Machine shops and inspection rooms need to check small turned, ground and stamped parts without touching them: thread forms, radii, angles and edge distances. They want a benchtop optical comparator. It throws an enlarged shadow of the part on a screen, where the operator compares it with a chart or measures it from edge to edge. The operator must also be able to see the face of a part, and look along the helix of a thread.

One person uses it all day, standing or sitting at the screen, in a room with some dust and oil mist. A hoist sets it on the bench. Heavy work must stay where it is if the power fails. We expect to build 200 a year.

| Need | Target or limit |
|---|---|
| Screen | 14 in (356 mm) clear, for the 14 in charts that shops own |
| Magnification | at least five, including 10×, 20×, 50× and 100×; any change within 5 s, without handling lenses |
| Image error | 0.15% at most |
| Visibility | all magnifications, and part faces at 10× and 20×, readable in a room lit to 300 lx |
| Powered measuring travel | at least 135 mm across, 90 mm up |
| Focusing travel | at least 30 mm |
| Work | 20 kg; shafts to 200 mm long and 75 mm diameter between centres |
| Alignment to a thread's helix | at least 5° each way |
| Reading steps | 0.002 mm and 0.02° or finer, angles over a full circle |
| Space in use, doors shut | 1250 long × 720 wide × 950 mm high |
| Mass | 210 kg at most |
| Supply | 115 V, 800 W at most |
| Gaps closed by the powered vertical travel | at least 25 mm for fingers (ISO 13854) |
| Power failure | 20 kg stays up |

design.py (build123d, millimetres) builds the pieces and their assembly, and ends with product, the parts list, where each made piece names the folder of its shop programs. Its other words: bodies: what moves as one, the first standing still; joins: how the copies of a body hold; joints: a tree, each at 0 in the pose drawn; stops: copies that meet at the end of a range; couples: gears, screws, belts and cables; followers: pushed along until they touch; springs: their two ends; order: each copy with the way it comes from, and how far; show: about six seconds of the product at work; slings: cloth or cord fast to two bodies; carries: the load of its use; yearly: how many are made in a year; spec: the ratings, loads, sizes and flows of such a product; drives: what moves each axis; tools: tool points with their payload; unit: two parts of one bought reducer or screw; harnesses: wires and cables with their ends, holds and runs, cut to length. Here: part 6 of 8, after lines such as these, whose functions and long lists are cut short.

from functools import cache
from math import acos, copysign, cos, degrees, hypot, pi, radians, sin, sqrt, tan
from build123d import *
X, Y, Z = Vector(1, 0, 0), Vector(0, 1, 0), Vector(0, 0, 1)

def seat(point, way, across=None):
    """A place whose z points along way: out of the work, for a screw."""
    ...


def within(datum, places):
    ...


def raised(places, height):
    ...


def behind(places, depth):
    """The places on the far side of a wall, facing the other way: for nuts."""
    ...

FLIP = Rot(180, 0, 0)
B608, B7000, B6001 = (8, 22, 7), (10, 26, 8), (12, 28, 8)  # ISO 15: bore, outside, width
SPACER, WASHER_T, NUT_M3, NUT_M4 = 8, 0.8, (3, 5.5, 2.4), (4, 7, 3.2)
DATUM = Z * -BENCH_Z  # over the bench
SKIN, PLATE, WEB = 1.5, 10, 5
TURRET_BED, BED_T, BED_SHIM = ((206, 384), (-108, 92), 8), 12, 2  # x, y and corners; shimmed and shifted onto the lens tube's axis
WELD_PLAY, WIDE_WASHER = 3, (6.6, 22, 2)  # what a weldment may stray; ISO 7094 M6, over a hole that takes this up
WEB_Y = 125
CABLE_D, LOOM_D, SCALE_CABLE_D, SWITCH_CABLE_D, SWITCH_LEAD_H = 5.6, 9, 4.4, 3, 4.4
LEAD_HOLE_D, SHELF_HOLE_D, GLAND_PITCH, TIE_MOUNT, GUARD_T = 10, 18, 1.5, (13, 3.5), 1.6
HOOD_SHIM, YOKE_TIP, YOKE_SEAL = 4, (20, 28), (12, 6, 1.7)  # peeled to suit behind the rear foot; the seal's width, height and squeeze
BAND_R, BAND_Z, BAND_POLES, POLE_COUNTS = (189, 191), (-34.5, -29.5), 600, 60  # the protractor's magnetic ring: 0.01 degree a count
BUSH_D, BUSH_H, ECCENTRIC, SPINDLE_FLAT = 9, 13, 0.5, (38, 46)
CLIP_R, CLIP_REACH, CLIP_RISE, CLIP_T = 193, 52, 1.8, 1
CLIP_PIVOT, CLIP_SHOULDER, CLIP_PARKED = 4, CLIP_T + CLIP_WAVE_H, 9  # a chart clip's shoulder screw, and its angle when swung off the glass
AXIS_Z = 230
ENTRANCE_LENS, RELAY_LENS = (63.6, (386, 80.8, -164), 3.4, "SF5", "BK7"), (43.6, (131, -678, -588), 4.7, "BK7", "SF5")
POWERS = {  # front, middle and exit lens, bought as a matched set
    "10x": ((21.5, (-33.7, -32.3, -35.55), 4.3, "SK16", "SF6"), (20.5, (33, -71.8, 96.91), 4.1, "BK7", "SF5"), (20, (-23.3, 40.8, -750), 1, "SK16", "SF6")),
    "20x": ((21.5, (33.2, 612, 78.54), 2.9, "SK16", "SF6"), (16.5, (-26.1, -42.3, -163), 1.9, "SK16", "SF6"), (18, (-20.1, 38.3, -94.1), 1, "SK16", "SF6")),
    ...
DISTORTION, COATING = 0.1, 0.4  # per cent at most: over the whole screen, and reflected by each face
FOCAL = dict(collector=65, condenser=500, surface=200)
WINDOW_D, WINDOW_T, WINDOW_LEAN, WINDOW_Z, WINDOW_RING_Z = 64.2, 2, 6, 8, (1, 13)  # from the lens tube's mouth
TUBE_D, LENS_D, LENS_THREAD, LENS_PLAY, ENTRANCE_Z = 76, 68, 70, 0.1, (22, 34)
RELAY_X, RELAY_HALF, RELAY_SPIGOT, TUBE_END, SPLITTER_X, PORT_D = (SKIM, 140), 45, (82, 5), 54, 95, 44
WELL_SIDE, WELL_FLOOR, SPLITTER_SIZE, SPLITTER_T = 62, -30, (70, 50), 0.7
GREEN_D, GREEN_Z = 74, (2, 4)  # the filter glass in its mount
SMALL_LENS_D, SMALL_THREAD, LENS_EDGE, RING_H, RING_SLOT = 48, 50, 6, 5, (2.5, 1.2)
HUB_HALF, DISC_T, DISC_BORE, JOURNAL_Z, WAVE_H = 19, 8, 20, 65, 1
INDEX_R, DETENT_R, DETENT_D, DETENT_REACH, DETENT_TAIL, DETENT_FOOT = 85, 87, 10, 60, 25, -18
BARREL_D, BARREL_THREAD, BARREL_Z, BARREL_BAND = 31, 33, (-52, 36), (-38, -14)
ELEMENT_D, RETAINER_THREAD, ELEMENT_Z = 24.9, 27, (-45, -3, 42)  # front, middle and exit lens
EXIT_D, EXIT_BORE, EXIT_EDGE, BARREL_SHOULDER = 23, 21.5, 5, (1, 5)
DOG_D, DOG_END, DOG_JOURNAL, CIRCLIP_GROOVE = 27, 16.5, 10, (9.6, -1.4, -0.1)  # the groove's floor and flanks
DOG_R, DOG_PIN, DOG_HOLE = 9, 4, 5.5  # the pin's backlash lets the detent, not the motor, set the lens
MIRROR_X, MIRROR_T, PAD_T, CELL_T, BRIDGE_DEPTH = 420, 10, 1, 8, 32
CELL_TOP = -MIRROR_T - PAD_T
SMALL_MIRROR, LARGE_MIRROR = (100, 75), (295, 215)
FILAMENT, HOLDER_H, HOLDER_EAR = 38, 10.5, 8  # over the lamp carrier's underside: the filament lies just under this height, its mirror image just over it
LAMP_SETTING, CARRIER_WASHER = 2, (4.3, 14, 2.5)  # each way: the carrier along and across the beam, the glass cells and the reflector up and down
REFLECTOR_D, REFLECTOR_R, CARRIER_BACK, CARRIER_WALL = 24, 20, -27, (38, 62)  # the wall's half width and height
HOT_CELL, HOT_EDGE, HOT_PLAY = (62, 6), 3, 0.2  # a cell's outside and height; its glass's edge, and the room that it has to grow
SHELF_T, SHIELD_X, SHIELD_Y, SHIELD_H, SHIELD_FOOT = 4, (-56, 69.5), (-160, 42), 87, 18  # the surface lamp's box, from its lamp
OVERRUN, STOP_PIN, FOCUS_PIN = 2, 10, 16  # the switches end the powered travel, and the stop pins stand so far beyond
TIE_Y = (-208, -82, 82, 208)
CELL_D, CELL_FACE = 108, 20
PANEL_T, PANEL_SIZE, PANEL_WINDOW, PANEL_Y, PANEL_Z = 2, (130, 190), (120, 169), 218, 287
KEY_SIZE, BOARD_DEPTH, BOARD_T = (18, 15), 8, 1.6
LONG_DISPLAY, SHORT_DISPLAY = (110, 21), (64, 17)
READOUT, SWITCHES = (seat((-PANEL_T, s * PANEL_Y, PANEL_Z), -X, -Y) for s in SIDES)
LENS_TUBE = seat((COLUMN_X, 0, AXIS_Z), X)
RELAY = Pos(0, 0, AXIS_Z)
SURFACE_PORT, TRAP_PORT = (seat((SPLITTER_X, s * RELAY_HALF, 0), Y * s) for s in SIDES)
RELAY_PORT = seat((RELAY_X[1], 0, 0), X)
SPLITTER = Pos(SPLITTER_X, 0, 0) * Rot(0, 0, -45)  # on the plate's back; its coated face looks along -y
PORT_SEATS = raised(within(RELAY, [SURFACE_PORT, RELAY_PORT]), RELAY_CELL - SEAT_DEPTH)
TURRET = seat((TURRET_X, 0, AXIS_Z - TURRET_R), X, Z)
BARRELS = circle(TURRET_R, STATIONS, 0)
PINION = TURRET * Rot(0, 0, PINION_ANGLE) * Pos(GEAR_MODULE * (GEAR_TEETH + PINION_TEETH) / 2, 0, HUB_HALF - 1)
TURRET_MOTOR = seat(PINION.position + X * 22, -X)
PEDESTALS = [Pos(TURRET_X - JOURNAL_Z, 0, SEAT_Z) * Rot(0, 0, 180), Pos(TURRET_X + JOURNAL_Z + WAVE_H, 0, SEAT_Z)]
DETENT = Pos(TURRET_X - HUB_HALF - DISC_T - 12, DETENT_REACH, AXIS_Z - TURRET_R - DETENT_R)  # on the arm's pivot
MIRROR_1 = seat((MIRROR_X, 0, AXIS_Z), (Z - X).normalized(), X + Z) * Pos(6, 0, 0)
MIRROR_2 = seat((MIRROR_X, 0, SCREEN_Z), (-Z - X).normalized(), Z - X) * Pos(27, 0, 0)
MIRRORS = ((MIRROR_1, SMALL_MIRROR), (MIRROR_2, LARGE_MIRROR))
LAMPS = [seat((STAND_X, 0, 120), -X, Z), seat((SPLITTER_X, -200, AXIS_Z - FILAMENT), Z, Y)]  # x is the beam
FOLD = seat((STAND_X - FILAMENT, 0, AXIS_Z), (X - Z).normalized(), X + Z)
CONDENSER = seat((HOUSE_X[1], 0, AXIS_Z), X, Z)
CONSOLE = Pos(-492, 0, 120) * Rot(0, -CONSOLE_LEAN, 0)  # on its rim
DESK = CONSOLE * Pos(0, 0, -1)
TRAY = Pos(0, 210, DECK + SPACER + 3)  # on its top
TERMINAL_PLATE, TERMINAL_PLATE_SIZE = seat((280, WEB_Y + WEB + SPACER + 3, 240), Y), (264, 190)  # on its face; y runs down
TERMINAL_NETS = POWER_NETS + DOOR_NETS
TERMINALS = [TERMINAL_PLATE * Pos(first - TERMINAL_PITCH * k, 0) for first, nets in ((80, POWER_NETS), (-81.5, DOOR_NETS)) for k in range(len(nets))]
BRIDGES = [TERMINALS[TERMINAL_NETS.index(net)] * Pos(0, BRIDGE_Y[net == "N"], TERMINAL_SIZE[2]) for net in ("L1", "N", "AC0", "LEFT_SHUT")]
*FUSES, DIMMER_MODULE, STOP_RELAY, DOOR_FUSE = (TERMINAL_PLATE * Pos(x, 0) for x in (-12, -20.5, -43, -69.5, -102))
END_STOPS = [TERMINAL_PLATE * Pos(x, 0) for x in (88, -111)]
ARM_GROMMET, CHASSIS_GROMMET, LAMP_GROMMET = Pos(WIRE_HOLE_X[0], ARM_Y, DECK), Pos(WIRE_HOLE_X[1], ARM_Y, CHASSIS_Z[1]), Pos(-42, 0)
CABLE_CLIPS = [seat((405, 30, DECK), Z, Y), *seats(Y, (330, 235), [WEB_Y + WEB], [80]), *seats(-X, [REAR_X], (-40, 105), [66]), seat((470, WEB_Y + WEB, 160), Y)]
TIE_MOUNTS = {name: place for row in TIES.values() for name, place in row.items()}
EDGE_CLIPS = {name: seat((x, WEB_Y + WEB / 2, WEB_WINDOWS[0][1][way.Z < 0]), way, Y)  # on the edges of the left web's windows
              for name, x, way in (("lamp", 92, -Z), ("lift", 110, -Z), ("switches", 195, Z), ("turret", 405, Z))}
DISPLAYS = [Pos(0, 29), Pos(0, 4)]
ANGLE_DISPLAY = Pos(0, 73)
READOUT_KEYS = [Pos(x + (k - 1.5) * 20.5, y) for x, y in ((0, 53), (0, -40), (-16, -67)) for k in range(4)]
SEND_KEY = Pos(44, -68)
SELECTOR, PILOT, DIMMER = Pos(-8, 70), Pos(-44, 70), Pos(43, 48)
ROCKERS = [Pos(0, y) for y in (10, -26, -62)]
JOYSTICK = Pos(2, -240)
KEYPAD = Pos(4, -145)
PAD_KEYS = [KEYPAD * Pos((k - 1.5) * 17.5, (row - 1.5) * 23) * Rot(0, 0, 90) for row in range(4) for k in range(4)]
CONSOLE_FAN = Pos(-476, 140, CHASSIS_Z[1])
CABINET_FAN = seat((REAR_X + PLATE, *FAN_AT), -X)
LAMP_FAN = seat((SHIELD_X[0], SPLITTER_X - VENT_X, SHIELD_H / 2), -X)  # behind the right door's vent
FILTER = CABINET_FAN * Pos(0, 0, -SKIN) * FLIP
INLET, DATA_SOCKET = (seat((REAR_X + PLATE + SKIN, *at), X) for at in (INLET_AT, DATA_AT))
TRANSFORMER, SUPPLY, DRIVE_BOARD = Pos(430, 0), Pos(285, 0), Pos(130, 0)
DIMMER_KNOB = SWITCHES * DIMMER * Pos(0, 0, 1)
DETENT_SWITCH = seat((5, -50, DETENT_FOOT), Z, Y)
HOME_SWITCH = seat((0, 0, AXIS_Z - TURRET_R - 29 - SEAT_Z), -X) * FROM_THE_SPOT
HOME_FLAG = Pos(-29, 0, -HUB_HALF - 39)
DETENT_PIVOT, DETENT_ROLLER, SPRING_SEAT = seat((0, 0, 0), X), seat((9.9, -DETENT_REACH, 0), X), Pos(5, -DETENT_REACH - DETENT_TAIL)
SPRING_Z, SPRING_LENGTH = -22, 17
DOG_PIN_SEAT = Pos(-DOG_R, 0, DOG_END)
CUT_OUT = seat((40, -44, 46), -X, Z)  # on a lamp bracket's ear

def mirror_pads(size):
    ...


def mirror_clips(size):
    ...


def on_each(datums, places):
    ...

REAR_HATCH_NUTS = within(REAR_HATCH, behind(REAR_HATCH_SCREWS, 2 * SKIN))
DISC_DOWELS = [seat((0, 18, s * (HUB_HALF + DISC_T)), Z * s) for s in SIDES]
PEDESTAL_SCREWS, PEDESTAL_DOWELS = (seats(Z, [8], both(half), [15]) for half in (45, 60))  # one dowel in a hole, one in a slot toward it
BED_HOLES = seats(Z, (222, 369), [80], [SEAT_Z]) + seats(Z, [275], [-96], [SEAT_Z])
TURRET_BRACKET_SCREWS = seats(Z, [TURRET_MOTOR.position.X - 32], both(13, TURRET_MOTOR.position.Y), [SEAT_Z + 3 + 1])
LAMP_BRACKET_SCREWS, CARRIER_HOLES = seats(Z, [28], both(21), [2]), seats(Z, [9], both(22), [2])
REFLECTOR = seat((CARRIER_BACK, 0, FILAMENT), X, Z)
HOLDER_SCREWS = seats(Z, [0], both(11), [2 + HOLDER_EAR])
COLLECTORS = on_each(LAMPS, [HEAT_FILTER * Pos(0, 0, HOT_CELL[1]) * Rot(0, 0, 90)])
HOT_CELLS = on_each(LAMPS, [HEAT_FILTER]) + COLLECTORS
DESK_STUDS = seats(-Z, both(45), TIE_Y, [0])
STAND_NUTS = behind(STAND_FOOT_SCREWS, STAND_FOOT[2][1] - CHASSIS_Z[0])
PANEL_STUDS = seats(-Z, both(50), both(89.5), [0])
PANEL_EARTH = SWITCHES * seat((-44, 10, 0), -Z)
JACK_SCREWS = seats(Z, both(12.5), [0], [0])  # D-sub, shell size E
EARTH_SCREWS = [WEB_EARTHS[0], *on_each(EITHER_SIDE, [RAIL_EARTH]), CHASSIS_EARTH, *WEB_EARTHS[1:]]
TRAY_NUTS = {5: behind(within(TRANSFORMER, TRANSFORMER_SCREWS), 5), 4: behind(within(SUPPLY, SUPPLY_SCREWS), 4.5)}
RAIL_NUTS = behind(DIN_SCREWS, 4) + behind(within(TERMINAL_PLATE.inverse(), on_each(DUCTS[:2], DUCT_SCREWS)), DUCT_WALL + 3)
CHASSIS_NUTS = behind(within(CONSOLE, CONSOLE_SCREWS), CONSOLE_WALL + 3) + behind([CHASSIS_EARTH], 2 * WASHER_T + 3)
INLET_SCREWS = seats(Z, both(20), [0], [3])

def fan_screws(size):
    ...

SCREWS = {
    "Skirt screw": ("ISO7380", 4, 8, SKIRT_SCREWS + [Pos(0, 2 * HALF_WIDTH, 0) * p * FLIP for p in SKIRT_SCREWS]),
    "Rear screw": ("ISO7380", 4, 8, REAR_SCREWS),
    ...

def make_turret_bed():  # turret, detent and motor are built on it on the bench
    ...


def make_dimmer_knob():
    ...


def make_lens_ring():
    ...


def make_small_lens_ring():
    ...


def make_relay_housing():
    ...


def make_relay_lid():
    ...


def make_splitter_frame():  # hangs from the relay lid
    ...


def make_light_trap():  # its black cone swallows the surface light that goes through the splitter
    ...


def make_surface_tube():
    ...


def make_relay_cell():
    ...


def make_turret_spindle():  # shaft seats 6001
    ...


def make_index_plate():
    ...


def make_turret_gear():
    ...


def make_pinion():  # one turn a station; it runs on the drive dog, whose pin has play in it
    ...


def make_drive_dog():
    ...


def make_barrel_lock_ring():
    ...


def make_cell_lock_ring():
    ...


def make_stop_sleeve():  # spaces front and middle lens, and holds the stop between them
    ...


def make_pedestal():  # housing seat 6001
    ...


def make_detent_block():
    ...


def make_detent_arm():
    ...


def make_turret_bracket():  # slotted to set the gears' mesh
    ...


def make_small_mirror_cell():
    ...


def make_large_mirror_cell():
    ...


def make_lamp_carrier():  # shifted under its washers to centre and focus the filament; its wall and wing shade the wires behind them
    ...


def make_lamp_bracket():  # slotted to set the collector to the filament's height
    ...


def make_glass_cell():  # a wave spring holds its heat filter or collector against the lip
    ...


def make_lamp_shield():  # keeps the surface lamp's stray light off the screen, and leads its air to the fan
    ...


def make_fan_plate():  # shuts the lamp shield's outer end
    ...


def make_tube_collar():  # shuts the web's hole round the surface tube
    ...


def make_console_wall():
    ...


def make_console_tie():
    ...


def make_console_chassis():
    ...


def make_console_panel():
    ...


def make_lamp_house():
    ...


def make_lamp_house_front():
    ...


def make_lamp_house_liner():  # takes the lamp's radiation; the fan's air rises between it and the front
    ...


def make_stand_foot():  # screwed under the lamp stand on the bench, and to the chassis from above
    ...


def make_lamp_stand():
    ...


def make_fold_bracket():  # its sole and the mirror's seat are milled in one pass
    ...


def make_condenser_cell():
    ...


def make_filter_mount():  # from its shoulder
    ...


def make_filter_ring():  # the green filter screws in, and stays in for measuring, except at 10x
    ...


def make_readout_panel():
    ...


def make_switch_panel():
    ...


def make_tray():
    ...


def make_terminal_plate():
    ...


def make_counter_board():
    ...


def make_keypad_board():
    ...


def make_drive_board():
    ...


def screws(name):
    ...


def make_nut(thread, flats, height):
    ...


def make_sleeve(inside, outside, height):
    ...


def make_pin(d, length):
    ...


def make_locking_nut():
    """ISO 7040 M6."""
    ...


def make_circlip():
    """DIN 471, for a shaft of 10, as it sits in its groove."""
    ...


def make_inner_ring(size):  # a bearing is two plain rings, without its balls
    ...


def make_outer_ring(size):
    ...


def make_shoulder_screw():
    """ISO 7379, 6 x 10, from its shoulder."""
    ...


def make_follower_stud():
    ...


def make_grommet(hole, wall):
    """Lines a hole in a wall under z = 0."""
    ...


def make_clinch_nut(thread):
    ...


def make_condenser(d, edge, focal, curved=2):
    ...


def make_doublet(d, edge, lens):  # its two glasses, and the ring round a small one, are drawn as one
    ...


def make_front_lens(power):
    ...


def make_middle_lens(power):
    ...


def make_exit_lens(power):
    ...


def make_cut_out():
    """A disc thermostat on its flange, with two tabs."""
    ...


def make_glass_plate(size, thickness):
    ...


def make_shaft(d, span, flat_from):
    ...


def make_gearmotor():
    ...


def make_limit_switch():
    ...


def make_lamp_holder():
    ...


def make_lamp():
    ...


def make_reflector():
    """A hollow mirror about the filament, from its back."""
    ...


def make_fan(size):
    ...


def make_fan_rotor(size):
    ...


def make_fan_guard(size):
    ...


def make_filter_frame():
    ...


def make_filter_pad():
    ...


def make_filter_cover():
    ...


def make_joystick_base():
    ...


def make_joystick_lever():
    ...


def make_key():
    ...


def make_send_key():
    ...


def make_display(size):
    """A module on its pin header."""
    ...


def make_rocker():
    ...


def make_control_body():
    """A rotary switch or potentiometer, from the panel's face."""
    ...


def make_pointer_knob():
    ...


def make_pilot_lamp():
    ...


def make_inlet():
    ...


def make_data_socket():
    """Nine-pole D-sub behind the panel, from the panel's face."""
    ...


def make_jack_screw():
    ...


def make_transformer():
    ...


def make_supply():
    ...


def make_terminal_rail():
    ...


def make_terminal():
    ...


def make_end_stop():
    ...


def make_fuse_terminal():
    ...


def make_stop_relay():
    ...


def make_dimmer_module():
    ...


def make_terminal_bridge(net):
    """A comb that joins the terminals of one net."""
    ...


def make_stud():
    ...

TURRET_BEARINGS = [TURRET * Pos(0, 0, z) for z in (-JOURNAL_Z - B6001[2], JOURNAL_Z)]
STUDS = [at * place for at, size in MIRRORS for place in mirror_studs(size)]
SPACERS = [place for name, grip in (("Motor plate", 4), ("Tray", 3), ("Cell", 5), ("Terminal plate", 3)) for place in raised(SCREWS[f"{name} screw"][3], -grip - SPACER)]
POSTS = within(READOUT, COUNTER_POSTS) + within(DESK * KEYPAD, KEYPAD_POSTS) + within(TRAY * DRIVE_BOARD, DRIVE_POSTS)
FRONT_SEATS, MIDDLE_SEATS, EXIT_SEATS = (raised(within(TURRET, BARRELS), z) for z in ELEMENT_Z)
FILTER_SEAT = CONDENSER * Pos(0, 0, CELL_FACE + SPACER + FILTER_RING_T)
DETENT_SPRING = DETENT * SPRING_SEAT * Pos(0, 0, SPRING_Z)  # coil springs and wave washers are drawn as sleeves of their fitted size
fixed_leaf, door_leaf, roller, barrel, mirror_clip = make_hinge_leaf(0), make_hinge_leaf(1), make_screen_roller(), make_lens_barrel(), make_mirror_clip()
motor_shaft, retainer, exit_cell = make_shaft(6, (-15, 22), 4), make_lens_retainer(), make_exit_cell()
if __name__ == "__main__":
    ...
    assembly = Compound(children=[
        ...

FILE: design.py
        LENS_TUBE * Pos(0, 0, WINDOW_Z) * Rot(WINDOW_LEAN, 0, 0) * Pos(0, 0, -WINDOW_T / 2) * make_sleeve(0, WINDOW_D, WINDOW_T),  # Quarter-wave window
        *[place * make_lens_ring() for place in (LENS_TUBE * Pos(0, 0, ENTRANCE_Z[0] - RING_H), CONDENSER * Pos(0, 0, 17) * FLIP)],  # Lens ring
        RELAY * make_relay_housing(),  # Relay housing
        RELAY * make_relay_lid(),  # Relay lid
        RELAY * SPLITTER * make_splitter_frame(),  # Splitter frame
        RELAY * SPLITTER * seat((0, -SPLITTER_T, 0), -Y) * make_glass_plate(SPLITTER_SIZE, SPLITTER_T),  # Beamsplitter
        RELAY * TRAP_PORT * make_light_trap(),  # Light trap
        RELAY * RELAY_PORT * make_relay_cell(),  # Relay cell
        PORT_SEATS[1] * make_doublet(SMALL_LENS_D, LENS_EDGE, RELAY_LENS),  # Relay lens
        RELAY * SURFACE_PORT * make_surface_tube(),  # Surface tube
        PORT_SEATS[0] * make_condenser(SMALL_LENS_D, LENS_EDGE, FOCAL["surface"]),  # Surface condenser
        *[place * FLIP * make_small_lens_ring() for place in raised(PORT_SEATS, LENS_EDGE + RING_H)],  # Small lens ring
        Location() * make_turret_bed(),  # Turret bed
        *[place * make_sleeve(*WIDE_WASHER[:2], BED_SHIM) for place in behind(BED_HOLES, BED_T)],  # Bed shim
        *[place * make_sleeve(*WIDE_WASHER) for place in BED_HOLES],  # Wide washer M6
        *[place * make_pedestal() for place in PEDESTALS],  # Pedestal
        *[place * FLIP * make_pin(6, 24) for place in on_each(PEDESTALS, PEDESTAL_DOWELS)],  # Pedestal dowel
        *[place * make_inner_ring(B6001) for place in TURRET_BEARINGS],  # Turret bearing inner
        *[place * make_outer_ring(B6001) for place in TURRET_BEARINGS],  # Turret bearing outer
        TURRET_BEARINGS[1] * Pos(0, 0, B6001[2]) * make_sleeve(22, 27.5, WAVE_H),  # Wave washer
        TURRET * make_turret_spindle(),  # Turret spindle
        *[TURRET * place * FLIP * make_pin(4, 16) for place in DISC_DOWELS],  # Disc dowel
        TURRET * make_index_plate(),  # Index plate
        TURRET * make_turret_gear(),  # Turret gear
        TURRET * HOME_FLAG * make_pin(6, 40),  # Home flag
        *[TURRET * place * barrel for place in BARRELS],  # Lens barrel
        *[TURRET * place * FLIP * make_barrel_lock_ring() for place in raised(BARRELS, -HUB_HALF - DISC_T)],  # Barrel lock ring
        FRONT_SEATS[0] * make_front_lens("10x"),  # Lens group 10x
        FRONT_SEATS[1] * make_front_lens("20x"),  # Lens group 20x
        FRONT_SEATS[2] * make_front_lens("31.25x"),  # Lens group 31.25x
        FRONT_SEATS[3] * make_front_lens("50x"),  # Lens group 50x
        FRONT_SEATS[4] * make_front_lens("62.5x"),  # Lens group 62.5x
        FRONT_SEATS[5] * make_front_lens("100x"),  # Lens group 100x
        *[place * make_stop_sleeve() for place in raised(FRONT_SEATS, LENS_EDGE)],  # Stop sleeve
        MIDDLE_SEATS[0] * make_middle_lens("10x"),  # Middle lens 10x
        MIDDLE_SEATS[1] * make_middle_lens("20x"),  # Middle lens 20x
        MIDDLE_SEATS[2] * make_middle_lens("31.25x"),  # Middle lens 31.25x
        MIDDLE_SEATS[3] * make_middle_lens("50x"),  # Middle lens 50x
        MIDDLE_SEATS[4] * make_middle_lens("62.5x"),  # Middle lens 62.5x
        MIDDLE_SEATS[5] * make_middle_lens("100x"),  # Middle lens 100x
        *[TURRET * place * exit_cell for place in BARRELS],  # Exit cell

        *[TURRET * place * make_cell_lock_ring() for place in raised(BARRELS, BARREL_Z[1])],  # Cell lock ring
        EXIT_SEATS[0] * make_exit_lens("10x"),  # Exit lens 10x
        EXIT_SEATS[1] * make_exit_lens("20x"),  # Exit lens 20x
        EXIT_SEATS[2] * make_exit_lens("31.25x"),  # Exit lens 31.25x
        EXIT_SEATS[3] * make_exit_lens("50x"),  # Exit lens 50x
        EXIT_SEATS[4] * make_exit_lens("62.5x"),  # Exit lens 62.5x
        EXIT_SEATS[5] * make_exit_lens("100x"),  # Exit lens 100x
        *[place * retainer for place in raised(FRONT_SEATS, -RING_H)],  # Lens retainer
        PINION * make_pinion(),  # Pinion
        PINION * make_drive_dog(),  # Drive dog
        PINION * DOG_PIN_SEAT * FLIP * make_pin(DOG_PIN, 12),  # Dog pin
        PINION * Pos(0, 0, CIRCLIP_GROOVE[1]) * make_circlip(),  # Circlip
        Location() * make_turret_bracket(),  # Turret bracket
        *[place * make_sleeve(5.3, 10, 1) for place in raised(TURRET_BRACKET_SCREWS, -1)],  # Bracket washer
        TURRET_MOTOR * make_gearmotor(),  # Turret motor
        PINION * Pos(0, 0, 22) * FLIP * motor_shaft,  # Turret motor shaft
        DETENT * make_detent_block(),  # Detent block
        DETENT * make_detent_arm(),  # Detent arm
        DETENT * DETENT_PIVOT * make_shoulder_screw(),  # Detent pivot
        DETENT * DETENT_PIVOT * Pos(0, 0, 1) * make_sleeve(6.02, BUSH_D, 8),  # Detent bush
        DETENT * DETENT_ROLLER * make_follower_stud(),  # Detent stud
        DETENT * DETENT_ROLLER * Pos(0, 0, 1) * make_sleeve(4.04, DETENT_D, 7),  # Detent roller
        DETENT_SPRING * make_sleeve(5.2, 7, SPRING_LENGTH),  # Detent spring
        *[place * make_limit_switch() for place in (DETENT * DETENT_SWITCH, PEDESTALS[0] * HOME_SWITCH)],  # Turret switch
        MIRROR_1 * make_glass_plate(SMALL_MIRROR, MIRROR_T),  # Small mirror
        MIRROR_1 * make_small_mirror_cell(),  # Small mirror cell
        MIRROR_2 * make_glass_plate(LARGE_MIRROR, MIRROR_T),  # Large mirror
        MIRROR_2 * make_large_mirror_cell(),  # Large mirror cell
        *[at * place * make_sleeve(0, 16, PAD_T) for at, size in MIRRORS for place in mirror_pads(size)],  # Mirror pad
        *[at * place * mirror_clip for at, size in MIRRORS for place in mirror_clips(size)],  # Mirror clip
        *[place * make_stud() for place in raised(STUDS, -1)],  # Mirror stud
        *[place * make_sleeve(6.8, 10, BRIDGE_DEPTH + CELL_TOP - CELL_T) for place in raised(STUDS, -CELL_TOP - BRIDGE_DEPTH)],  # Mirror spring
        *[place * FLIP * make_sleeve(6.4, 12, 1.6) for place in raised(STUDS, -CELL_TOP - BRIDGE_DEPTH - WEB)],  # Stud washer
        *[place * FLIP * make_locking_nut() for place in raised(STUDS, -CELL_TOP - BRIDGE_DEPTH - WEB - 1.6)],  # Stud nut

        *[place * make_lamp_bracket() for place in LAMPS],  # Lamp bracket
        *[place * make_lamp_carrier() for place in LAMPS],  # Lamp carrier
        *[place * make_sleeve(*CARRIER_WASHER) for place in on_each(LAMPS, CARRIER_HOLES)],  # Carrier washer
        *[place * REFLECTOR * make_reflector() for place in LAMPS],  # Reflector
        *[place * make_lamp_holder() for place in raised(LAMPS, 2)],  # Lamp holder
        *[place * make_lamp() for place in raised(LAMPS, 2 + HOLDER_H)],  # Lamp
        *[place * make_sleeve(0, SMALL_LENS_D, HOT_EDGE) for place in raised(HOT_CELLS[:2], WAVE_H)],  # Heat filter
        *[place * make_condenser(SMALL_LENS_D, HOT_EDGE, FOCAL["collector"], curved=1) for place in raised(COLLECTORS, WAVE_H)],  # Collector lens
        *[place * make_glass_cell() for place in HOT_CELLS],  # Glass cell
        *[place * make_sleeve(43, 47.5, WAVE_H) for place in HOT_CELLS],  # Glass spring
        *[place * make_nut(*NUT_M3) for place in behind(on_each(LAMPS, HOLDER_SCREWS), 10)],  # Nut M3
        *[place * CUT_OUT * make_cut_out() for place in LAMPS],  # Thermal cut-out
        *[place * make_nut(*NUT_M3) for place in behind(SCREWS["Cut-out screw"][3], 2.5)],  # Nut M3
        LAMPS[1] * make_lamp_shield(),  # Lamp shield
        LAMPS[1] * make_fan_plate(),  # Fan plate
        LAMPS[1] * LAMP_FAN * make_fan(80),  # Lamp fan
        LAMPS[1] * LAMP_FAN * make_fan_rotor(80),  # Lamp fan rotor
        LAMPS[1] * LAMP_FAN * make_fan_guard(80),  # Lamp fan guard
        LAMPS[1] * LAMP_GROMMET * make_grommet(SHELF_HOLE_D, SHELF_T),  # Shelf grommet
        seat((SPLITTER_X, -WEB_Y - WEB, AXIS_Z), -Y) * make_tube_collar(),  # Tube collar
        Location() * make_console_chassis(),  # Console chassis
        *[place * make_clinch_nut(4) for place in CHASSIS_NUTS],  # Clinch nut M4
        *[place * make_clinch_nut(6) for place in STAND_NUTS],  # Stand nut
        CONSOLE * make_console_wall(),  # Console wall
        *[DESK * Pos(0, y, -PANEL_T) * make_console_tie() for y in TIE_Y],  # Console tie
        DESK * make_console_panel(),  # Console panel
        *[DESK * place * make_sleeve(0, 3, 10) for place in DESK_STUDS],  # Console stud
        *[DESK * place * make_nut(*NUT_M3) for place in raised(DESK_STUDS, PANEL_T + 3)],  # Nut M3
        DESK * JOYSTICK * make_joystick_base(),  # Joystick base
        DESK * JOYSTICK * make_joystick_lever(),  # Joystick lever
        *[place * make_nut(*NUT_M3) for place in behind(SCREWS["Joystick screw"][3], 3 + PANEL_T)],  # Nut M3
        DESK * KEYPAD * Pos(0, 0, -BOARD_DEPTH - BOARD_T) * make_keypad_board(),  # Keypad board
        DESK * PAD_KEYS[0] * make_key(),  # Stop key
        DESK * PAD_KEYS[1] * make_key(),  # Start key
        *[DESK * place * make_key() for place in PAD_KEYS[2:]],  # Console key
        CONSOLE_FAN * make_fan(60),  # Console fan
        CONSOLE_FAN * make_fan_rotor(60),  # Console fan rotor
        Location() * make_lamp_stand(),  # Lamp stand
        Location() * make_stand_foot(),  # Stand foot
        Location() * make_lamp_house(),  # Lamp house
        Location() * make_lamp_house_front(),  # Lamp house front
        Location() * make_lamp_house_liner(),  # Lamp house liner
        Location() * make_fold_bracket(),  # Fold bracket
        FOLD * make_glass_plate((66, 54), 3),  # Fold mirror
        CONDENSER * make_condenser_cell(),  # Condenser cell
        CONDENSER * Pos(0, 0, 6) * make_condenser(LENS_D, LENS_EDGE, FOCAL["condenser"]),  # Condenser lens
        CONDENSER * Pos(0, 0, CELL_FACE + SPACER) * make_filter_ring(),  # Filter ring
        FILTER_SEAT * make_filter_mount(),  # Filter mount
        FILTER_SEAT * Pos(0, 0, GREEN_Z[0]) * make_sleeve(0, GREEN_D, GREEN_Z[1] - GREEN_Z[0]),  # Green filter

        READOUT * make_readout_panel(),  # Readout panel
        READOUT * Pos(0, 0, -BOARD_DEPTH - BOARD_T) * make_counter_board(),  # Counter board
        *[READOUT * place * make_display(LONG_DISPLAY) for place in DISPLAYS],  # Axis display
        READOUT * ANGLE_DISPLAY * make_display(SHORT_DISPLAY),  # Angle display
        *[READOUT * place * make_key() for place in READOUT_KEYS],  # Readout key
        READOUT * SEND_KEY * make_send_key(),  # Send key
        SWITCHES * make_switch_panel(),  # Switch panel
        *[SWITCHES * place * make_rocker() for place in ROCKERS],  # Rocker switch
        SWITCHES * SELECTOR * make_control_body(),  # Selector
        SWITCHES * SELECTOR * make_shaft(6, (-12, 14), 8),  # Selector shaft
        SWITCHES * SELECTOR * make_pointer_knob(),  # Pointer knob
        SWITCHES * DIMMER * make_control_body(),  # Potentiometer
        SWITCHES * DIMMER * make_shaft(6, (-12, 32), 18),  # Potentiometer shaft
        DIMMER_KNOB * make_dimmer_knob(),  # Dimmer knob
        SWITCHES * PILOT * make_pilot_lamp(),  # Pilot lamp
        *[SWITCHES * place * make_nut(10, 16, 5) for place in (SELECTOR, DIMMER, PILOT * Pos(0, 0, -PANEL_T - 5))],  # Bush nut
        *[place * make_sleeve(0, 3, 16) for place in on_each((READOUT, SWITCHES), PANEL_STUDS)],  # Panel stud
        *[place * make_nut(*NUT_M3) for place in on_each((READOUT, SWITCHES), raised(PANEL_STUDS, PANEL_T + PLATE))],  # Panel nut
        PANEL_EARTH * make_sleeve(0, 4, 12),  # Earth stud
        *[place * make_sleeve(3, 4.2, BOARD_DEPTH) for place in POSTS],  # Standoff
        *[place * make_sleeve(4.3, 8, SPACER) for place in SPACERS],  # Spacer
        TRAY * make_tray(),  # Tray
        *[TRAY * place * make_clinch_nut(5) for place in TRAY_NUTS[5]],  # Transformer nut
        *[TRAY * place * make_clinch_nut(4) for place in TRAY_NUTS[4]],  # Clinch nut M4
        TRAY * TRANSFORMER * make_transformer(),  # Transformer
        TRAY * SUPPLY * make_supply(),  # DC supply
        TRAY * DRIVE_BOARD * Pos(0, 0, BOARD_DEPTH - 3) * make_drive_board(),  # Drive board
        TERMINAL_PLATE * make_terminal_plate(),  # Terminal plate
        *[TERMINAL_PLATE * place * make_clinch_nut(4) for place in RAIL_NUTS],  # Clinch nut M4
        *[place * make_clinch_nut(4) for place in REAR_HATCH_NUTS],  # Clinch nut M4
        TERMINAL_PLATE * make_terminal_rail(),  # Terminal rail
        *[place * make_end_stop() for place in END_STOPS],  # End stop
        *[place * make_terminal() for place, net in zip(TERMINALS, TERMINAL_NETS) if net == "PE"],  # Earth terminal
        *[place * make_terminal() for place, net in zip(TERMINALS, TERMINAL_NETS) if net != "PE"],  # Terminal
        *[place * make_terminal_bridge("N") for place in BRIDGES[:2]],  # Mains bridge
        BRIDGES[2] * make_terminal_bridge("AC0"),  # Lamp bridge
        BRIDGES[3] * make_terminal_bridge("LEFT_SHUT"),  # Interlock bridge
        *[place * make_fuse_terminal() for place in FUSES],  # Fuse terminal
        DOOR_FUSE * make_fuse_terminal(),  # Interlock fuse
        STOP_RELAY * make_stop_relay(),  # Stop relay
        DIMMER_MODULE * make_dimmer_module(),  # Dimmer module
        *[place * make_sleeve(4.3, 8, 0.8) for place in raised(EARTH_SCREWS, -1.6)],  # Earth lock washer
        *[place * make_sleeve(4.3, 9, 0.8) for place in raised(EARTH_SCREWS, -0.8)],  # Earth washer
        INLET * make_inlet(),  # Mains inlet
        DATA_SOCKET * make_data_socket(),  # Data socket
        *[DATA_SOCKET * place * make_jack_screw() for place in JACK_SCREWS],  # Jack screw
        FILTER * make_filter_frame(),  # Filter frame
        FILTER * make_filter_pad(),  # Filter pad
        FILTER * make_filter_cover(),  # Filter cover
        CABINET_FAN * make_fan(120),  # Cabinet fan
        CABINET_FAN * make_fan_rotor(120),  # Cabinet fan rotor
        CABINET_FAN * make_fan_guard(120),  # Fan guard
        *[place * make_nut(*NUT_M3) for place in raised(within(CABINET_FAN, fan_screws(120)) + within(LAMPS[1] * LAMP_FAN, fan_screws(80)), GUARD_T)],  # Nut M3
        *[INLET * place * FLIP * make_nut(*NUT_M3) for place in raised(INLET_SCREWS, -3 - SKIN)],  # Nut M3

        *screws("Skirt screw"),  # Skirt screw
        *screws("Rear screw"),  # Rear screw
        *screws("Arm screw"),  # Arm screw
        *screws("Former screw"),  # Former screw
        *screws("Rear former screw"),  # Cap screw M6x25
        *screws("Hatch screw"),  # Button screw M4x8
        *screws("Bond screw"),  # Bond screw
        *screws("Cam screw"),  # Button screw M4x8
        *screws("Strap screw"),  # Strap screw
        *screws("Interlock screw"),  # Interlock screw
        *screws("Belt guard screw"),  # Button screw M4x8
        *screws("Bezel screw"),  # Bezel screw
        *screws("Clip screw"),  # Button screw M3x6
        *screws("Chart peg"),  # Chart peg
        *screws("Mark screw"),  # Mark screw
        *screws("Roller screw"),  # Roller screw
        *screws("Encoder foot screw"),  # Button screw M3x6
        *screws("Encoder screw"),  # Encoder screw
        *screws("Column screw"),  # Column screw
        *screws("Lift rail screw"),  # Lift rail screw
        *screws("Knee screw"),  # Knee screw
        *screws("Strip screw"),  # Strip screw
        *screws("Column cover screw"),  # Button screw M4x8
        *screws("Cover foot screw"),  # Cover foot screw
        *screws("Lift nut screw"),  # Lift nut screw
        *screws("Lift keeper screw"),  # Lift keeper screw
        *screws("Keeper screw"),  # Keeper screw
        *screws("Lift motor screw"),  # Lift motor screw
        *screws("Motor plate screw"),  # Motor plate screw
        *screws("Lift limit screw"),  # Cap screw M3x10
        *screws("Traverse limit screw"),  # Cap screw M3x10
        *screws("Turret switch screw"),  # Cap screw M3x10
        *screws("Lift scale screw"),  # Cap screw M4x16
        *screws("Table scale screw"),  # Cap screw M4x16
        *screws("Table reader screw"),  # Table reader screw
        *screws("Lift reader screw"),  # Lift reader screw
        *screws("Reader arm screw"),  # Reader arm screw
        *screws("Focus rail screw"),  # Focus rail screw
        *screws("Slide screw"),  # Slide screw
        *screws("Focus preload screw"),  # Focus preload screw
        *screws("Focus nut screw"),  # Cap screw M4x16
        *screws("Helix scale screw"),  # Button screw M4x8
        *screws("Helix mark screw"),  # Button screw M3x6
        *screws("Table rail screw"),  # Table rail screw
        *screws("Saddle screw"),  # Saddle screw
        *screws("Preload screw"),  # Preload screw
        *screws("Table wiper screw"),  # Table wiper screw
        *screws("Knee wiper screw"),  # Knee wiper screw
        *screws("Stop screw"),  # Stop screw
        *screws("Block screw"),  # Block screw
        *screws("Nut bracket screw"),  # Cap screw M4x16
        *screws("Traverse nut screw"),  # Traverse nut screw
        *screws("Traverse motor screw"),  # Cap screw M3x10
        *screws("Coupling screw"),  # Coupling screw
        *screws("Drive cover screw"),  # Button screw M4x8
        *screws("Relay screw"),  # Cap screw M6x25
        *screws("Tube screw"),  # Tube screw
        *screws("Lid screw"),  # Button screw M3x8
        *screws("Splitter screw"),  # Button screw M3x6
        *screws("Port screw"),  # Port screw
        *screws("Disc screw"),  # Cap screw M4x16
        *screws("Pedestal screw"),  # Cap screw M6x25
        *screws("Bed screw"),  # Cap screw M6x25
        *screws("Detent block screw"),  # Detent block screw
        *screws("Turret bracket screw"),  # Turret bracket screw
        *screws("Turret motor screw"),  # Button screw M3x8
        *screws("Mirror clip screw"),  # Mirror clip screw
        *screws("Lamp bracket screw"),  # Lamp bracket screw
        *screws("Carrier screw"),  # Carrier screw
        *screws("Reflector screw"),  # Reflector screw
        *screws("Holder screw"),  # Holder screw
        *screws("Cut-out screw"),  # Button screw M3x6
        *screws("Heat filter screw"),  # Button screw M3x6
        *screws("Collector screw"),  # Collector screw
        *screws("Shield screw"),  # Button screw M4x8
        *screws("Fan plate screw"),  # Button screw M4x8
        *screws("Rear hatch screw"),  # Button screw M4x8
        *screws("Lamp fan screw"),  # Lamp fan screw
        *screws("Cell screw"),  # Cell screw
        *screws("Chassis screw"),  # Chassis screw
        *screws("Console screw"),  # Console screw
        *screws("Stand screw"),  # Stand screw
        *screws("Stand foot screw"),  # Stand foot screw
        *screws("House screw"),  # House screw
        *screws("Fold screw"),  # Cap screw M4x16
        *screws("Joystick screw"),  # Joystick screw
        *screws("Counter screw"),  # Button screw M3x6
        *screws("Keypad screw"),  # Button screw M3x6
        *screws("Drive board screw"),  # Button screw M3x6
        *screws("Tray screw"),  # Tray screw
        *screws("Transformer screw"),  # Transformer screw
        *screws("Supply screw"),  # Supply screw
        *screws("Terminal rail screw"),  # Terminal rail screw
        *screws("Terminal plate screw"),  # Cap screw M4x16
        *screws("Duct screw"),  # Duct screw
        *screws("Cable clip screw"),  # Cable clip screw
        *screws("Earth screw"),  # Earth screw
        *screws("Inlet screw"),  # Button screw M3x8
        *screws("Cabinet fan screw"),  # Cabinet fan screw
        *screws("Console fan screw"),  # Console fan screw
        *screws("Knob screw"),  # Knob screw
        *screws("Small knob screw"),  # Small knob screw
        *screws("Hub screw"),  # Hub screw
    ])
    for part in assembly.children:
        part.move(Pos(DATUM))


DARK, CREAM, IVORY = "#2d2f36 paint", "#d9cba2 paint", "#d8d3bd paint"
ANODISED, BLACKED = "black anodised", "blackened steel"
S235, SHEET, IRON, FREE_STEEL = "mild steel S235", "steel DC01", "cast iron", "free-cutting steel 11SMnPb30"
ALLOY, ALLOY_SHEET, STAINLESS, ACETAL = "aluminium 6061-T6", "aluminium 5052-H32", "stainless steel 304", "acetal (POM)"

# Made pieces: copies, material, finish
MADE = {
    "Base plate": (1, S235, DARK), "Front plate": (1, S235, DARK), "Rear plate": (1, S235, DARK), "Web": (2, S235, DARK),
    "Lower bridge": (1, S235, DARK), "Upper bridge": (1, S235, DARK), "Lifting yoke": (1, S235, DARK), "Lamp shelf": (1, S235, DARK),
    "Side rail": (4, S235, DARK), "Latch rail": (2, S235, DARK), "Arm": (2, S235, DARK), "Web brace": (1, S235, DARK),
    "Skirt": (2, SHEET, DARK), "Door": (2, SHEET, DARK), "Rear panel": (1, SHEET, DARK), "Door stiffener": (2, SHEET, DARK), "Belt guard": (1, SHEET, "zinc steel"),
    "Hood": (1, ALLOY_SHEET, IVORY), "Hood back": (1, ALLOY_SHEET, IVORY), "Hood former": (2, ALLOY_SHEET, "black paint"), "Hood foot": (2, ALLOY_SHEET, "black paint"),
    "Bezel": (1, ALLOY, ANODISED), "Screen ring": (1, ALLOY, ANODISED), "Screen roller": (4, ACETAL, "black plastic"), "Roller eccentric": (4, "brass C360", "brass"),
    "Glass clip": (4, "spring steel", BLACKED), "Chart clip": (4, "spring steel", BLACKED), "Index mark": (3, SHEET, BLACKED),
    "Screen spindle": (1, "stainless steel 303", "stainless steel"), "Screen knob": (1, ALLOY, ANODISED), "Screen clamp": (1, FREE_STEEL, BLACKED),
    "Encoder bracket": (1, SHEET, "zinc steel"), "Hood hatch": (1, ALLOY_SHEET, IVORY),
    "Column": (1, IRON, DARK), "Column strip": (2, S235, DARK), "Column cover": (1, SHEET, DARK), "Motor plate": (1, S235, "zinc steel"),
    "Knee": (1, "ductile iron", DARK), "Reader arm": (1, SHEET, DARK), "Lift keeper": (1, S235, BLACKED), "Bearing keeper": (2, S235, BLACKED),
    "Focus screw": (1, FREE_STEEL, BLACKED), "Focus nut": (1, "phosphor bronze", "bronze"), "Focus slide": (1, IRON, DARK),
    "Helix clamp": (2, FREE_STEEL, BLACKED), "Helix scale": (1, STAINLESS, "stainless steel"), "Saddle": (1, IRON, DARK), "Table": (1, IRON, "nickel"),
    "Bearing block": (1, ALLOY, ANODISED), "Motor block": (1, ALLOY, ANODISED), "Nut bracket": (1, S235, BLACKED), "Drive cover": (1, SHEET, "#626368 paint"),
    "Hand knob": (2, ALLOY, ANODISED), "Dimmer knob": (1, ALLOY, ANODISED), "Knob cap": (3, ALLOY_SHEET, "aluminium"),
    "Centre block": (2, "steel C45", BLACKED), "Centre": (2, "tool steel O1", "steel"), "Slot bolt": (2, FREE_STEEL, BLACKED), "Thumb screw": (4, FREE_STEEL, BLACKED),
    "Lens tube": (1, ALLOY, ANODISED), "Lens ring": (2, ALLOY, ANODISED), "Window ring": (1, ALLOY, ANODISED), "Splitter frame": (1, SHEET, BLACKED), "Light trap": (1, ALLOY, ANODISED),
    "Relay housing": (1, ALLOY, ANODISED), "Relay lid": (1, ALLOY_SHEET, ANODISED), "Surface tube": (1, ALLOY, ANODISED),
    "Relay cell": (1, ALLOY, ANODISED), "Small lens ring": (2, ALLOY, ANODISED),
    "Barrel lock ring": (6, ALLOY, ANODISED), "Stop sleeve": (6, ALLOY, ANODISED), "Lens retainer": (6, ALLOY, ANODISED),
    "Exit cell": (6, ALLOY, ANODISED), "Cell lock ring": (6, ALLOY, ANODISED),
    "Turret bed": (1, ALLOY, ANODISED), "Pedestal": (2, ALLOY, ANODISED), "Turret spindle": (1, FREE_STEEL, BLACKED), "Index plate": (1, "steel C45", BLACKED),
    "Turret gear": (1, ALLOY, ANODISED), "Lens barrel": (6, ALLOY, ANODISED), "Pinion": (1, "brass C360", "brass"), "Drive dog": (1, FREE_STEEL, BLACKED),
    "Turret bracket": (1, S235, "zinc steel"), "Detent block": (1, ALLOY, ANODISED), "Detent arm": (1, S235, BLACKED),
    "Small mirror cell": (1, ALLOY, ANODISED), "Large mirror cell": (1, ALLOY, ANODISED), "Mirror clip": (10, ACETAL, "black plastic"),
    "Lamp bracket": (2, STAINLESS, "stainless steel"), "Lamp shield": (1, SHEET, BLACKED), "Fan plate": (1, SHEET, BLACKED), "Tube collar": (1, "silicone", "black rubber"),
    "Console chassis": (1, S235, "zinc steel"), "Console wall": (1, SHEET, CREAM), "Console tie": (4, S235, CREAM), "Console panel": (1, ALLOY_SHEET, ANODISED),
    "Lamp stand": (1, ALLOY, CREAM), "Lamp house": (1, SHEET, CREAM), "Lamp house front": (1, SHEET, CREAM), "Fold bracket": (1, ALLOY, ANODISED),
    "Condenser cell": (1, ALLOY, ANODISED), "Glass cell": (4, ALLOY, ANODISED), "Filter ring": (1, ALLOY, ANODISED), "Filter mount": (1, ALLOY, ANODISED),
    "Lamp house liner": (1, SHEET, "black paint"), "Lamp carrier": (2, STAINLESS, "stainless steel"), "Rear hatch": (1, SHEET, DARK), "Stand foot": (1, S235, "zinc steel"),
    "Readout panel": (1, ALLOY_SHEET, ANODISED), "Switch panel": (1, ALLOY_SHEET, DARK), "Tray": (1, S235, "zinc steel"), "Terminal plate": (1, ALLOY_SHEET, "aluminium"),
    "Counter board": (1, "FR4", "green plastic"), "Keypad board": (1, "FR4", "green plastic"), "Drive board": (1, "FR4", "green plastic"),
}

PIANO_HINGE, CAM_LATCH = "steel piano hinge 26 x 526, weld-on", "quarter-turn cam latch M16, keyed"
LIFT_GUIDE, LIFT_SET, FEED_SET = "linear guide 15 x 280 with two square blocks", "lead screw Tr16x2 with bronze flange nut", "lead screw Tr12x2 with preloaded bronze flange nut"
FOCUS_SET, TABLE_SET = "crossed-roller way 22 x 11 x 120, rollers 4", "crossed-roller way 30 x 15 x 400, rollers 6"
LIFT_UNIT, FEED_UNIT, TURRET_UNIT = (f"planetary gear motor 36 mm, 24 V DC 30 W, {rating}" for rating in ("27:1, 1.15 N m, 185 rpm", "5:1, 0.22 N m, 900 rpm", "100:1, 3 N m, 45 rpm"))
GLASS_SCALE = "sealed glass scale 170 mm, 0.001 mm, 5 V quadrature"
LIMIT_SWITCH, KEY = "flat inductive limit switch 28 x 10 x 6, 24 V, range 3 mm, NPN normally closed", "board key switch 12 x 12 with cap 18 x 15"
STICK, ROTARY_SWITCH, POTENTIOMETER = "two-axis joystick, spring-centred, 5 V", "rotary switch, six positions", "potentiometer 10k, shaft 6"
SMALL_FAN, MIDDLE_FAN, LARGE_FAN = "fan 60 x 25, brushless motor 24 V 2 W", "fan 80 x 25, brushless motor 24 V 2.4 W", "fan 120 x 25, shaded-pole motor 115 V 14 W"
WIRE_DUCT, FAN_FILTER = "slotted wiring duct 25 x 25 x 240 with cover", "dust filter 120 with foam pad and snap-on cover"
LIFT_BEARING = "angular-contact ball bearing 7000 A, 10 x 26 x 8, 30 degrees, sealed, of a preloaded back-to-back pair"
CAM_FOLLOWER = "needle cam follower CF3, roller 10 x 7, stud M3"
LOCK_WASHER = "serrated lock washer DIN 6798 A 4.3"


def doublet(d, lens):
    face, radii, thickness, first, second = lens
    return f"cemented doublet {d}, clear {face}, {first} {thickness} thick on {second}, radii {' / '.join(map(str, radii))}, coated to {COATING}% a face"


# Bought pieces: copies, what is ordered, finish, grams (None for standard parts)
BOUGHT = {
    "Levelling foot": (4, "levelling foot M10 x 70, pad 44", "zinc steel", 100), "Foot nut": (4, "ISO4032 M10", "zinc steel", None),
    "Arm foot": (2, "levelling foot M8 x 22 with hexagon, pad 30", "zinc steel", 55), "Arm foot nut": (2, "ISO4032 M8", "zinc steel", None),
    "Foot rivet nut": (2, "blind rivet nut M8, small head, grip 3", "zinc steel", 5), "Eye bolt": (1, "lifting eye bolt M10, grade 8, 400 kg", "zinc steel", 60),
    "Fixed leaf": (2, PIANO_HINGE, DARK, 85), "Door leaf": (2, PIANO_HINGE, DARK, 70),
    "Latch body": (2, CAM_LATCH, "chrome", 18), "Latch plug": (2, CAM_LATCH, "chrome", 14), "Latch nut": (2, "ISO4035 M16x1.5", "zinc steel", None),
    "Latch cam": (2, "latch cam 32, square 7", "zinc steel", 10), "Bond nut": (4, "ISO4032 M4", "zinc steel", None),
    "Bond lock washer": (4, LOCK_WASHER, "zinc steel", 0.2), "Earth lock washer": (6, LOCK_WASHER, "zinc steel", 0.2),
    "Lug washer": (4, "ISO7089 M4", "zinc steel", None), "Lug nut": (4, "ISO4032 M4", "zinc steel", None),
    "Earth stud": (1, "STUD M4x12", BLACKED, None), "Stiffener nut": (6, "CLINCH M4", "zinc steel", None), "Transformer nut": (4, "CLINCH M5", "zinc steel", None),
    **{f"{name} nut": (count, "CLINCH M4", "zinc steel", None) for name, count in (("Supply", 2), ("Terminal plate", 6), ("Chassis", 7), ("Hatch", 6), ("Rear hatch", 4))},
    "Stand nut": (2, "CLINCH M6", "zinc steel", None), "Hole plug": (2, "snap-in hole plug 14, for sheet to 2", "black plastic", 0.4),
    "Arm rivet nut": (6, "blind rivet nut M6, small head, grip 3", "zinc steel", 3), "Chassis rivet nut": (4, "blind rivet nut M5, small head, grip 3", "zinc steel", 1.5),
    "Check strap": (2, "polyester webbing strap 15 x 1.2 with two eyes, 3 kN", "black rubber", 7), "Strap washer": (4, "ISO7089 M4", "zinc steel", None),
    "Door switch": (2, "coded magnetic interlock switch 36 x 26 x 13, 24 V 0.4 A", "#c8402c plastic", 25), "Door magnet": (2, "coded actuator magnet 36 x 26 x 13", "#c8402c plastic", 20),
    "Light seal": (2, "self-adhesive EPDM sponge strip 15 x 15 x 530", "black rubber", 16),
    "Saddle seal": (2, "self-adhesive EPDM sponge strip 10 x 6 x 480", "black rubber", 4), "Yoke seal": (1, "self-adhesive EPDM sponge strip 12 x 6 x 150", "black rubber", 2),
    **{f"{name} washer": (count, "wide washer ISO 7094 M6, 6.6 x 22 x 2", "zinc steel", 5) for name, count in (("Former", 8), ("Bed", 3))},
    **{f"{name} shim": (count, f"laminated shim ring 6.6 x 22, peeled to suit, about {t} thick", "aluminium", t) for name, count, t in (("Hood", 4, HOOD_SHIM), ("Bed", 3, BED_SHIM))},
    "Arm plug": (2, "ribbed end cap for tube 60 x 30 x 3", "black plastic", 9), "Arm grommet": (1, "rubber grommet for hole 25, wall 11", "black rubber", 2),
    "Chassis grommet": (1, "rubber grommet for hole 25, wall 6", "black rubber", 2),
    "Shelf grommet": (1, f"silicone grommet for hole {SHELF_HOLE_D}, wall {SHELF_T}", "black rubber", 0.5),
    "Duct": (3, WIRE_DUCT, "grey plastic", 24), "Duct cover": (3, WIRE_DUCT, "grey plastic", 13),
    "Loom gland": (1, "GLAND M16", "black plastic", None), "Scale gland": (2, "GLAND M12", "black plastic", None),
    **{f"{name} strain relief": (1, f"snap-in strain relief bush for cable {d}", "black plastic", 1) for name, d in (("Loom", LOOM_D), ("Scale", SCALE_CABLE_D))},
    "Cable clip": (len(CABLE_CLIPS), "nylon P-clip 5.6", "black plastic", 1), "Tie mount": (len(TIE_MOUNTS), "self-adhesive cable tie mount 13 x 13", "black plastic", 0.3),
    "Edge clip": (len(EDGE_CLIPS), "cable tie edge clip for 3 to 6 mm plate", "black plastic", 1),

    "Screen glass": (1, "ground glass screen 368.3 x 3.05 with crosslines", "#aab4b4 plastic", 810),
    "Glazing tape": (1, "self-adhesive EPDM glazing tape 10 x 1", "black rubber", 13), "Clip pad": (4, "self-adhesive felt pad 18.5 x 12 x 0.5", "black rubber", 0.1),
    "Spindle bush": (1, "sintered bronze bush 6 x 9 x 20", "bronze", 5), "Tyre": (1, "nitrile O-ring 13 x 3, stretched on a wheel of 14", "black rubber", 0.4),
    "Clip button": (4, f"RIVET 3x{CLIP_T}", "brass", None), "Mark spacer": (2, "spacer 3.2 x 6 x 6", ANODISED, 0.3),
    "Clip pivot": (4, f"shoulder screw {CLIP_PIVOT} x {CLIP_SHOULDER}, M3", "zinc steel", 1), "Clip washer": (4, "DIN137 M4", BLACKED, None),
    "Column dowel": (2, "ISO2338 8x24", "steel", None), "Pedestal dowel": (4, "ISO2338 6x24", "steel", None),
    "Bracket washer": (2, "ISO7089 M5", "zinc steel", None), "Grease nipple": (3, "grease nipple DIN 3405 A, M6", "zinc steel", 2),
    "Encoder": (1, f"magnetic read head for 2 mm poles, {POLE_COUNTS} counts a pole, gap 0.1 to 1, 5 V quadrature", "black plastic", 15),
    "Encoder ring": (1, f"magnetic band ring 378 x 382 x 5 on a steel carrier, {BAND_POLES} poles of 2 mm", "black rubber", 65),
    "Lift rail": (2, LIFT_GUIDE, "steel", 400), "Lift block": (4, LIFT_GUIDE, "steel", 180), "Lift stop": (2, f"ISO2338 {STOP_PIN}x24", "steel", None),
    "Lift limit switch": (2, LIMIT_SWITCH, "black plastic", 6), "Lift screw": (1, LIFT_SET, "steel", 220), "Lift nut": (1, LIFT_SET, "bronze", 130),
    "Lift bearing inner": (2, LIFT_BEARING, "steel", 7), "Lift bearing outer": (2, LIFT_BEARING, "steel", 12), "Cover spacer": (2, "spacer sleeve 4.3 x 8 x 14", "zinc steel", 4),
    "Lift lock nut": (1, "ISO4035 M10x1", "zinc steel", None),
    "Screw pulley": (1, "timing pulley HTD 3M-09, 30 teeth, bore 12", "aluminium", 18), "Motor pulley": (1, "timing pulley HTD 3M-09, 20 teeth, bore 6", "aluminium", 9),
    "Lift belt": (1, "timing belt HTD 267-3M-09", "black rubber", 6),
    "Lift motor": (1, LIFT_UNIT, "zinc steel", 400), "Lift motor shaft": (1, LIFT_UNIT, "steel", 10),
    "Lift scale": (1, GLASS_SCALE, "aluminium", 150), "Lift reader": (1, GLASS_SCALE, "black plastic", 50),
    "Knee rail": (2, FOCUS_SET, "steel", 95), "Slide rail": (2, FOCUS_SET, "steel", 90), "Focus stop": (1, f"ISO2338 {FOCUS_PIN}x26", "steel", None),
    "Helix pivot": (1, "ISO2338 12x24", "steel", None), "Feed stop": (2, f"ISO2338 {STOP_PIN}x20", "steel", None),
    "Knee wiper": (4, "end piece with felt wiper for way 22 x 11", "black plastic", 1), "Table wiper": (4, "end piece with felt wiper for way 30 x 15", "black plastic", 2),
    "Saddle rail": (2, TABLE_SET, "steel", 590), "Table rail": (2, TABLE_SET, "steel", 650), "Table stop": (2, "ISO2338 8x40", "steel", None),
    "Table scale": (1, GLASS_SCALE, "aluminium", 150), "Table reader": (1, GLASS_SCALE, "black plastic", 50),
    "Traverse limit switch": (2, LIMIT_SWITCH, "black plastic", 6), "Traverse screw": (1, FEED_SET, "steel", 190), "Traverse nut": (1, FEED_SET, "bronze", 70),
    "Screw bearing inner": (4, "BEARING 608", "steel", None), "Screw bearing outer": (4, "BEARING 608", "steel", None),
    "Lock nut": (2, "ISO4035 M8x1", "zinc steel", None), "Coupling": (1, "beam coupling 19 x 24 for set screws, bores 6 and 8", "aluminium", 15),
    "Traverse motor": (1, FEED_UNIT, "zinc steel", 380), "Traverse motor shaft": (1, FEED_UNIT, "steel", 10),
    "Entrance lens": (1, doublet(LENS_D, ENTRANCE_LENS), "clear", 150), "Relay lens": (1, doublet(SMALL_LENS_D, RELAY_LENS), "clear", 40),
    "Beamsplitter": (1, "wire-grid polarising beamsplitter 70 x 50 x 0.7, back anti-reflection coated", "clear", 6),
    "Quarter-wave window": (1, f"quarter-wave plate between glasses, {WINDOW_D} x {WINDOW_T}, coated to {COATING}% a face", "clear", 16),
    "Surface condenser": (1, f"condenser lens 48, f {FOCAL['surface']}", "clear", 38),
    "Turret bearing inner": (2, "BEARING 6001", "steel", None), "Turret bearing outer": (2, "BEARING 6001", "steel", None),
    "Home flag": (1, "ISO2338 6x40", "steel", None), "Disc dowel": (2, "ISO2338 4x16", "steel", None),
    "Dog pin": (1, f"ISO2338 {DOG_PIN}x12", "steel", None), "Circlip": (1, "circlip DIN 471 10 x 1", BLACKED, 0.3),
    "Wave washer": (1, "wave spring washer for a 6001 bearing, 22 x 27.5, free height 2.5, 60 N at 1", "steel", 1),
    **{f"{name} {power}": (1, f"{doublet(d, lens)}, of a matched {power} set with distortion under {DISTORTION}%", "clear", grams) for power, lenses in POWERS.items()
       for lens, (name, d, grams) in zip(lenses, (("Lens group", ELEMENT_D, 10), ("Middle lens", ELEMENT_D, 7), ("Exit lens", EXIT_D, 7)))},
    "Turret motor": (1, TURRET_UNIT, "zinc steel", 450), "Turret motor shaft": (1, TURRET_UNIT, "steel", 10),
    "Detent pivot": (1, "shoulder screw ISO 7379 6x10, M5", BLACKED, 6), "Detent bush": (1, "sintered bronze bush 6 x 9 x 8", "bronze", 2),
    "Detent stud": (1, CAM_FOLLOWER, "steel", 2), "Detent roller": (1, CAM_FOLLOWER, "steel", 3),
    "Detent spring": (1, "compression spring, wire 0.9, outside 7, free length 22, 9 coils", "steel", 1),
    "Turret switch": (2, LIMIT_SWITCH, "black plastic", 6),
    "Small mirror": (1, "front-surface mirror 100 x 75 x 10", "chrome", 190), "Large mirror": (1, "front-surface mirror 295 x 215 x 10", "chrome", 1590),
    "Mirror stud": (6, "ROD M6x40", "zinc steel", None), "Stud nut": (6, "ISO7040 M6", "zinc steel", None),
    "Mirror spring": (6, "compression spring, wire 1.6, outside 10, free length 16.5, 6 coils", "steel", 2.5), "Stud washer": (6, "ISO7089 M6", "zinc steel", None),
    "Mirror pad": (6, "double-sided acrylic foam pad 16 x 1", "grey plastic", 0.2),
    "Lamp holder": (2, "ceramic lamp holder G6.35, 10 A", "white ceramic", 8), "Lamp": (2, "halogen lamp 24 V 150 W, G6.35", "clear", 4),
    "Reflector": (2, f"spherical lamp reflector {REFLECTOR_D}, R {REFLECTOR_R}, polished aluminium, thread M3", "aluminium", 10),
    "Carrier washer": (4, "thick washer 4.3 x 14 x 2.5", "stainless steel", 3),
    "Heat filter": (2, "toughened heat-absorbing glass 48 x 3", "clear", 14), "Holder nut": (4, "ISO4032 M3", "zinc steel", None),
    "Thermal cut-out": (2, "ceramic disc thermostat, normally closed, opens at 90 C, 10 A", "white ceramic", 6), "Cut-out nut": (4, "ISO4032 M3", "zinc steel", None),
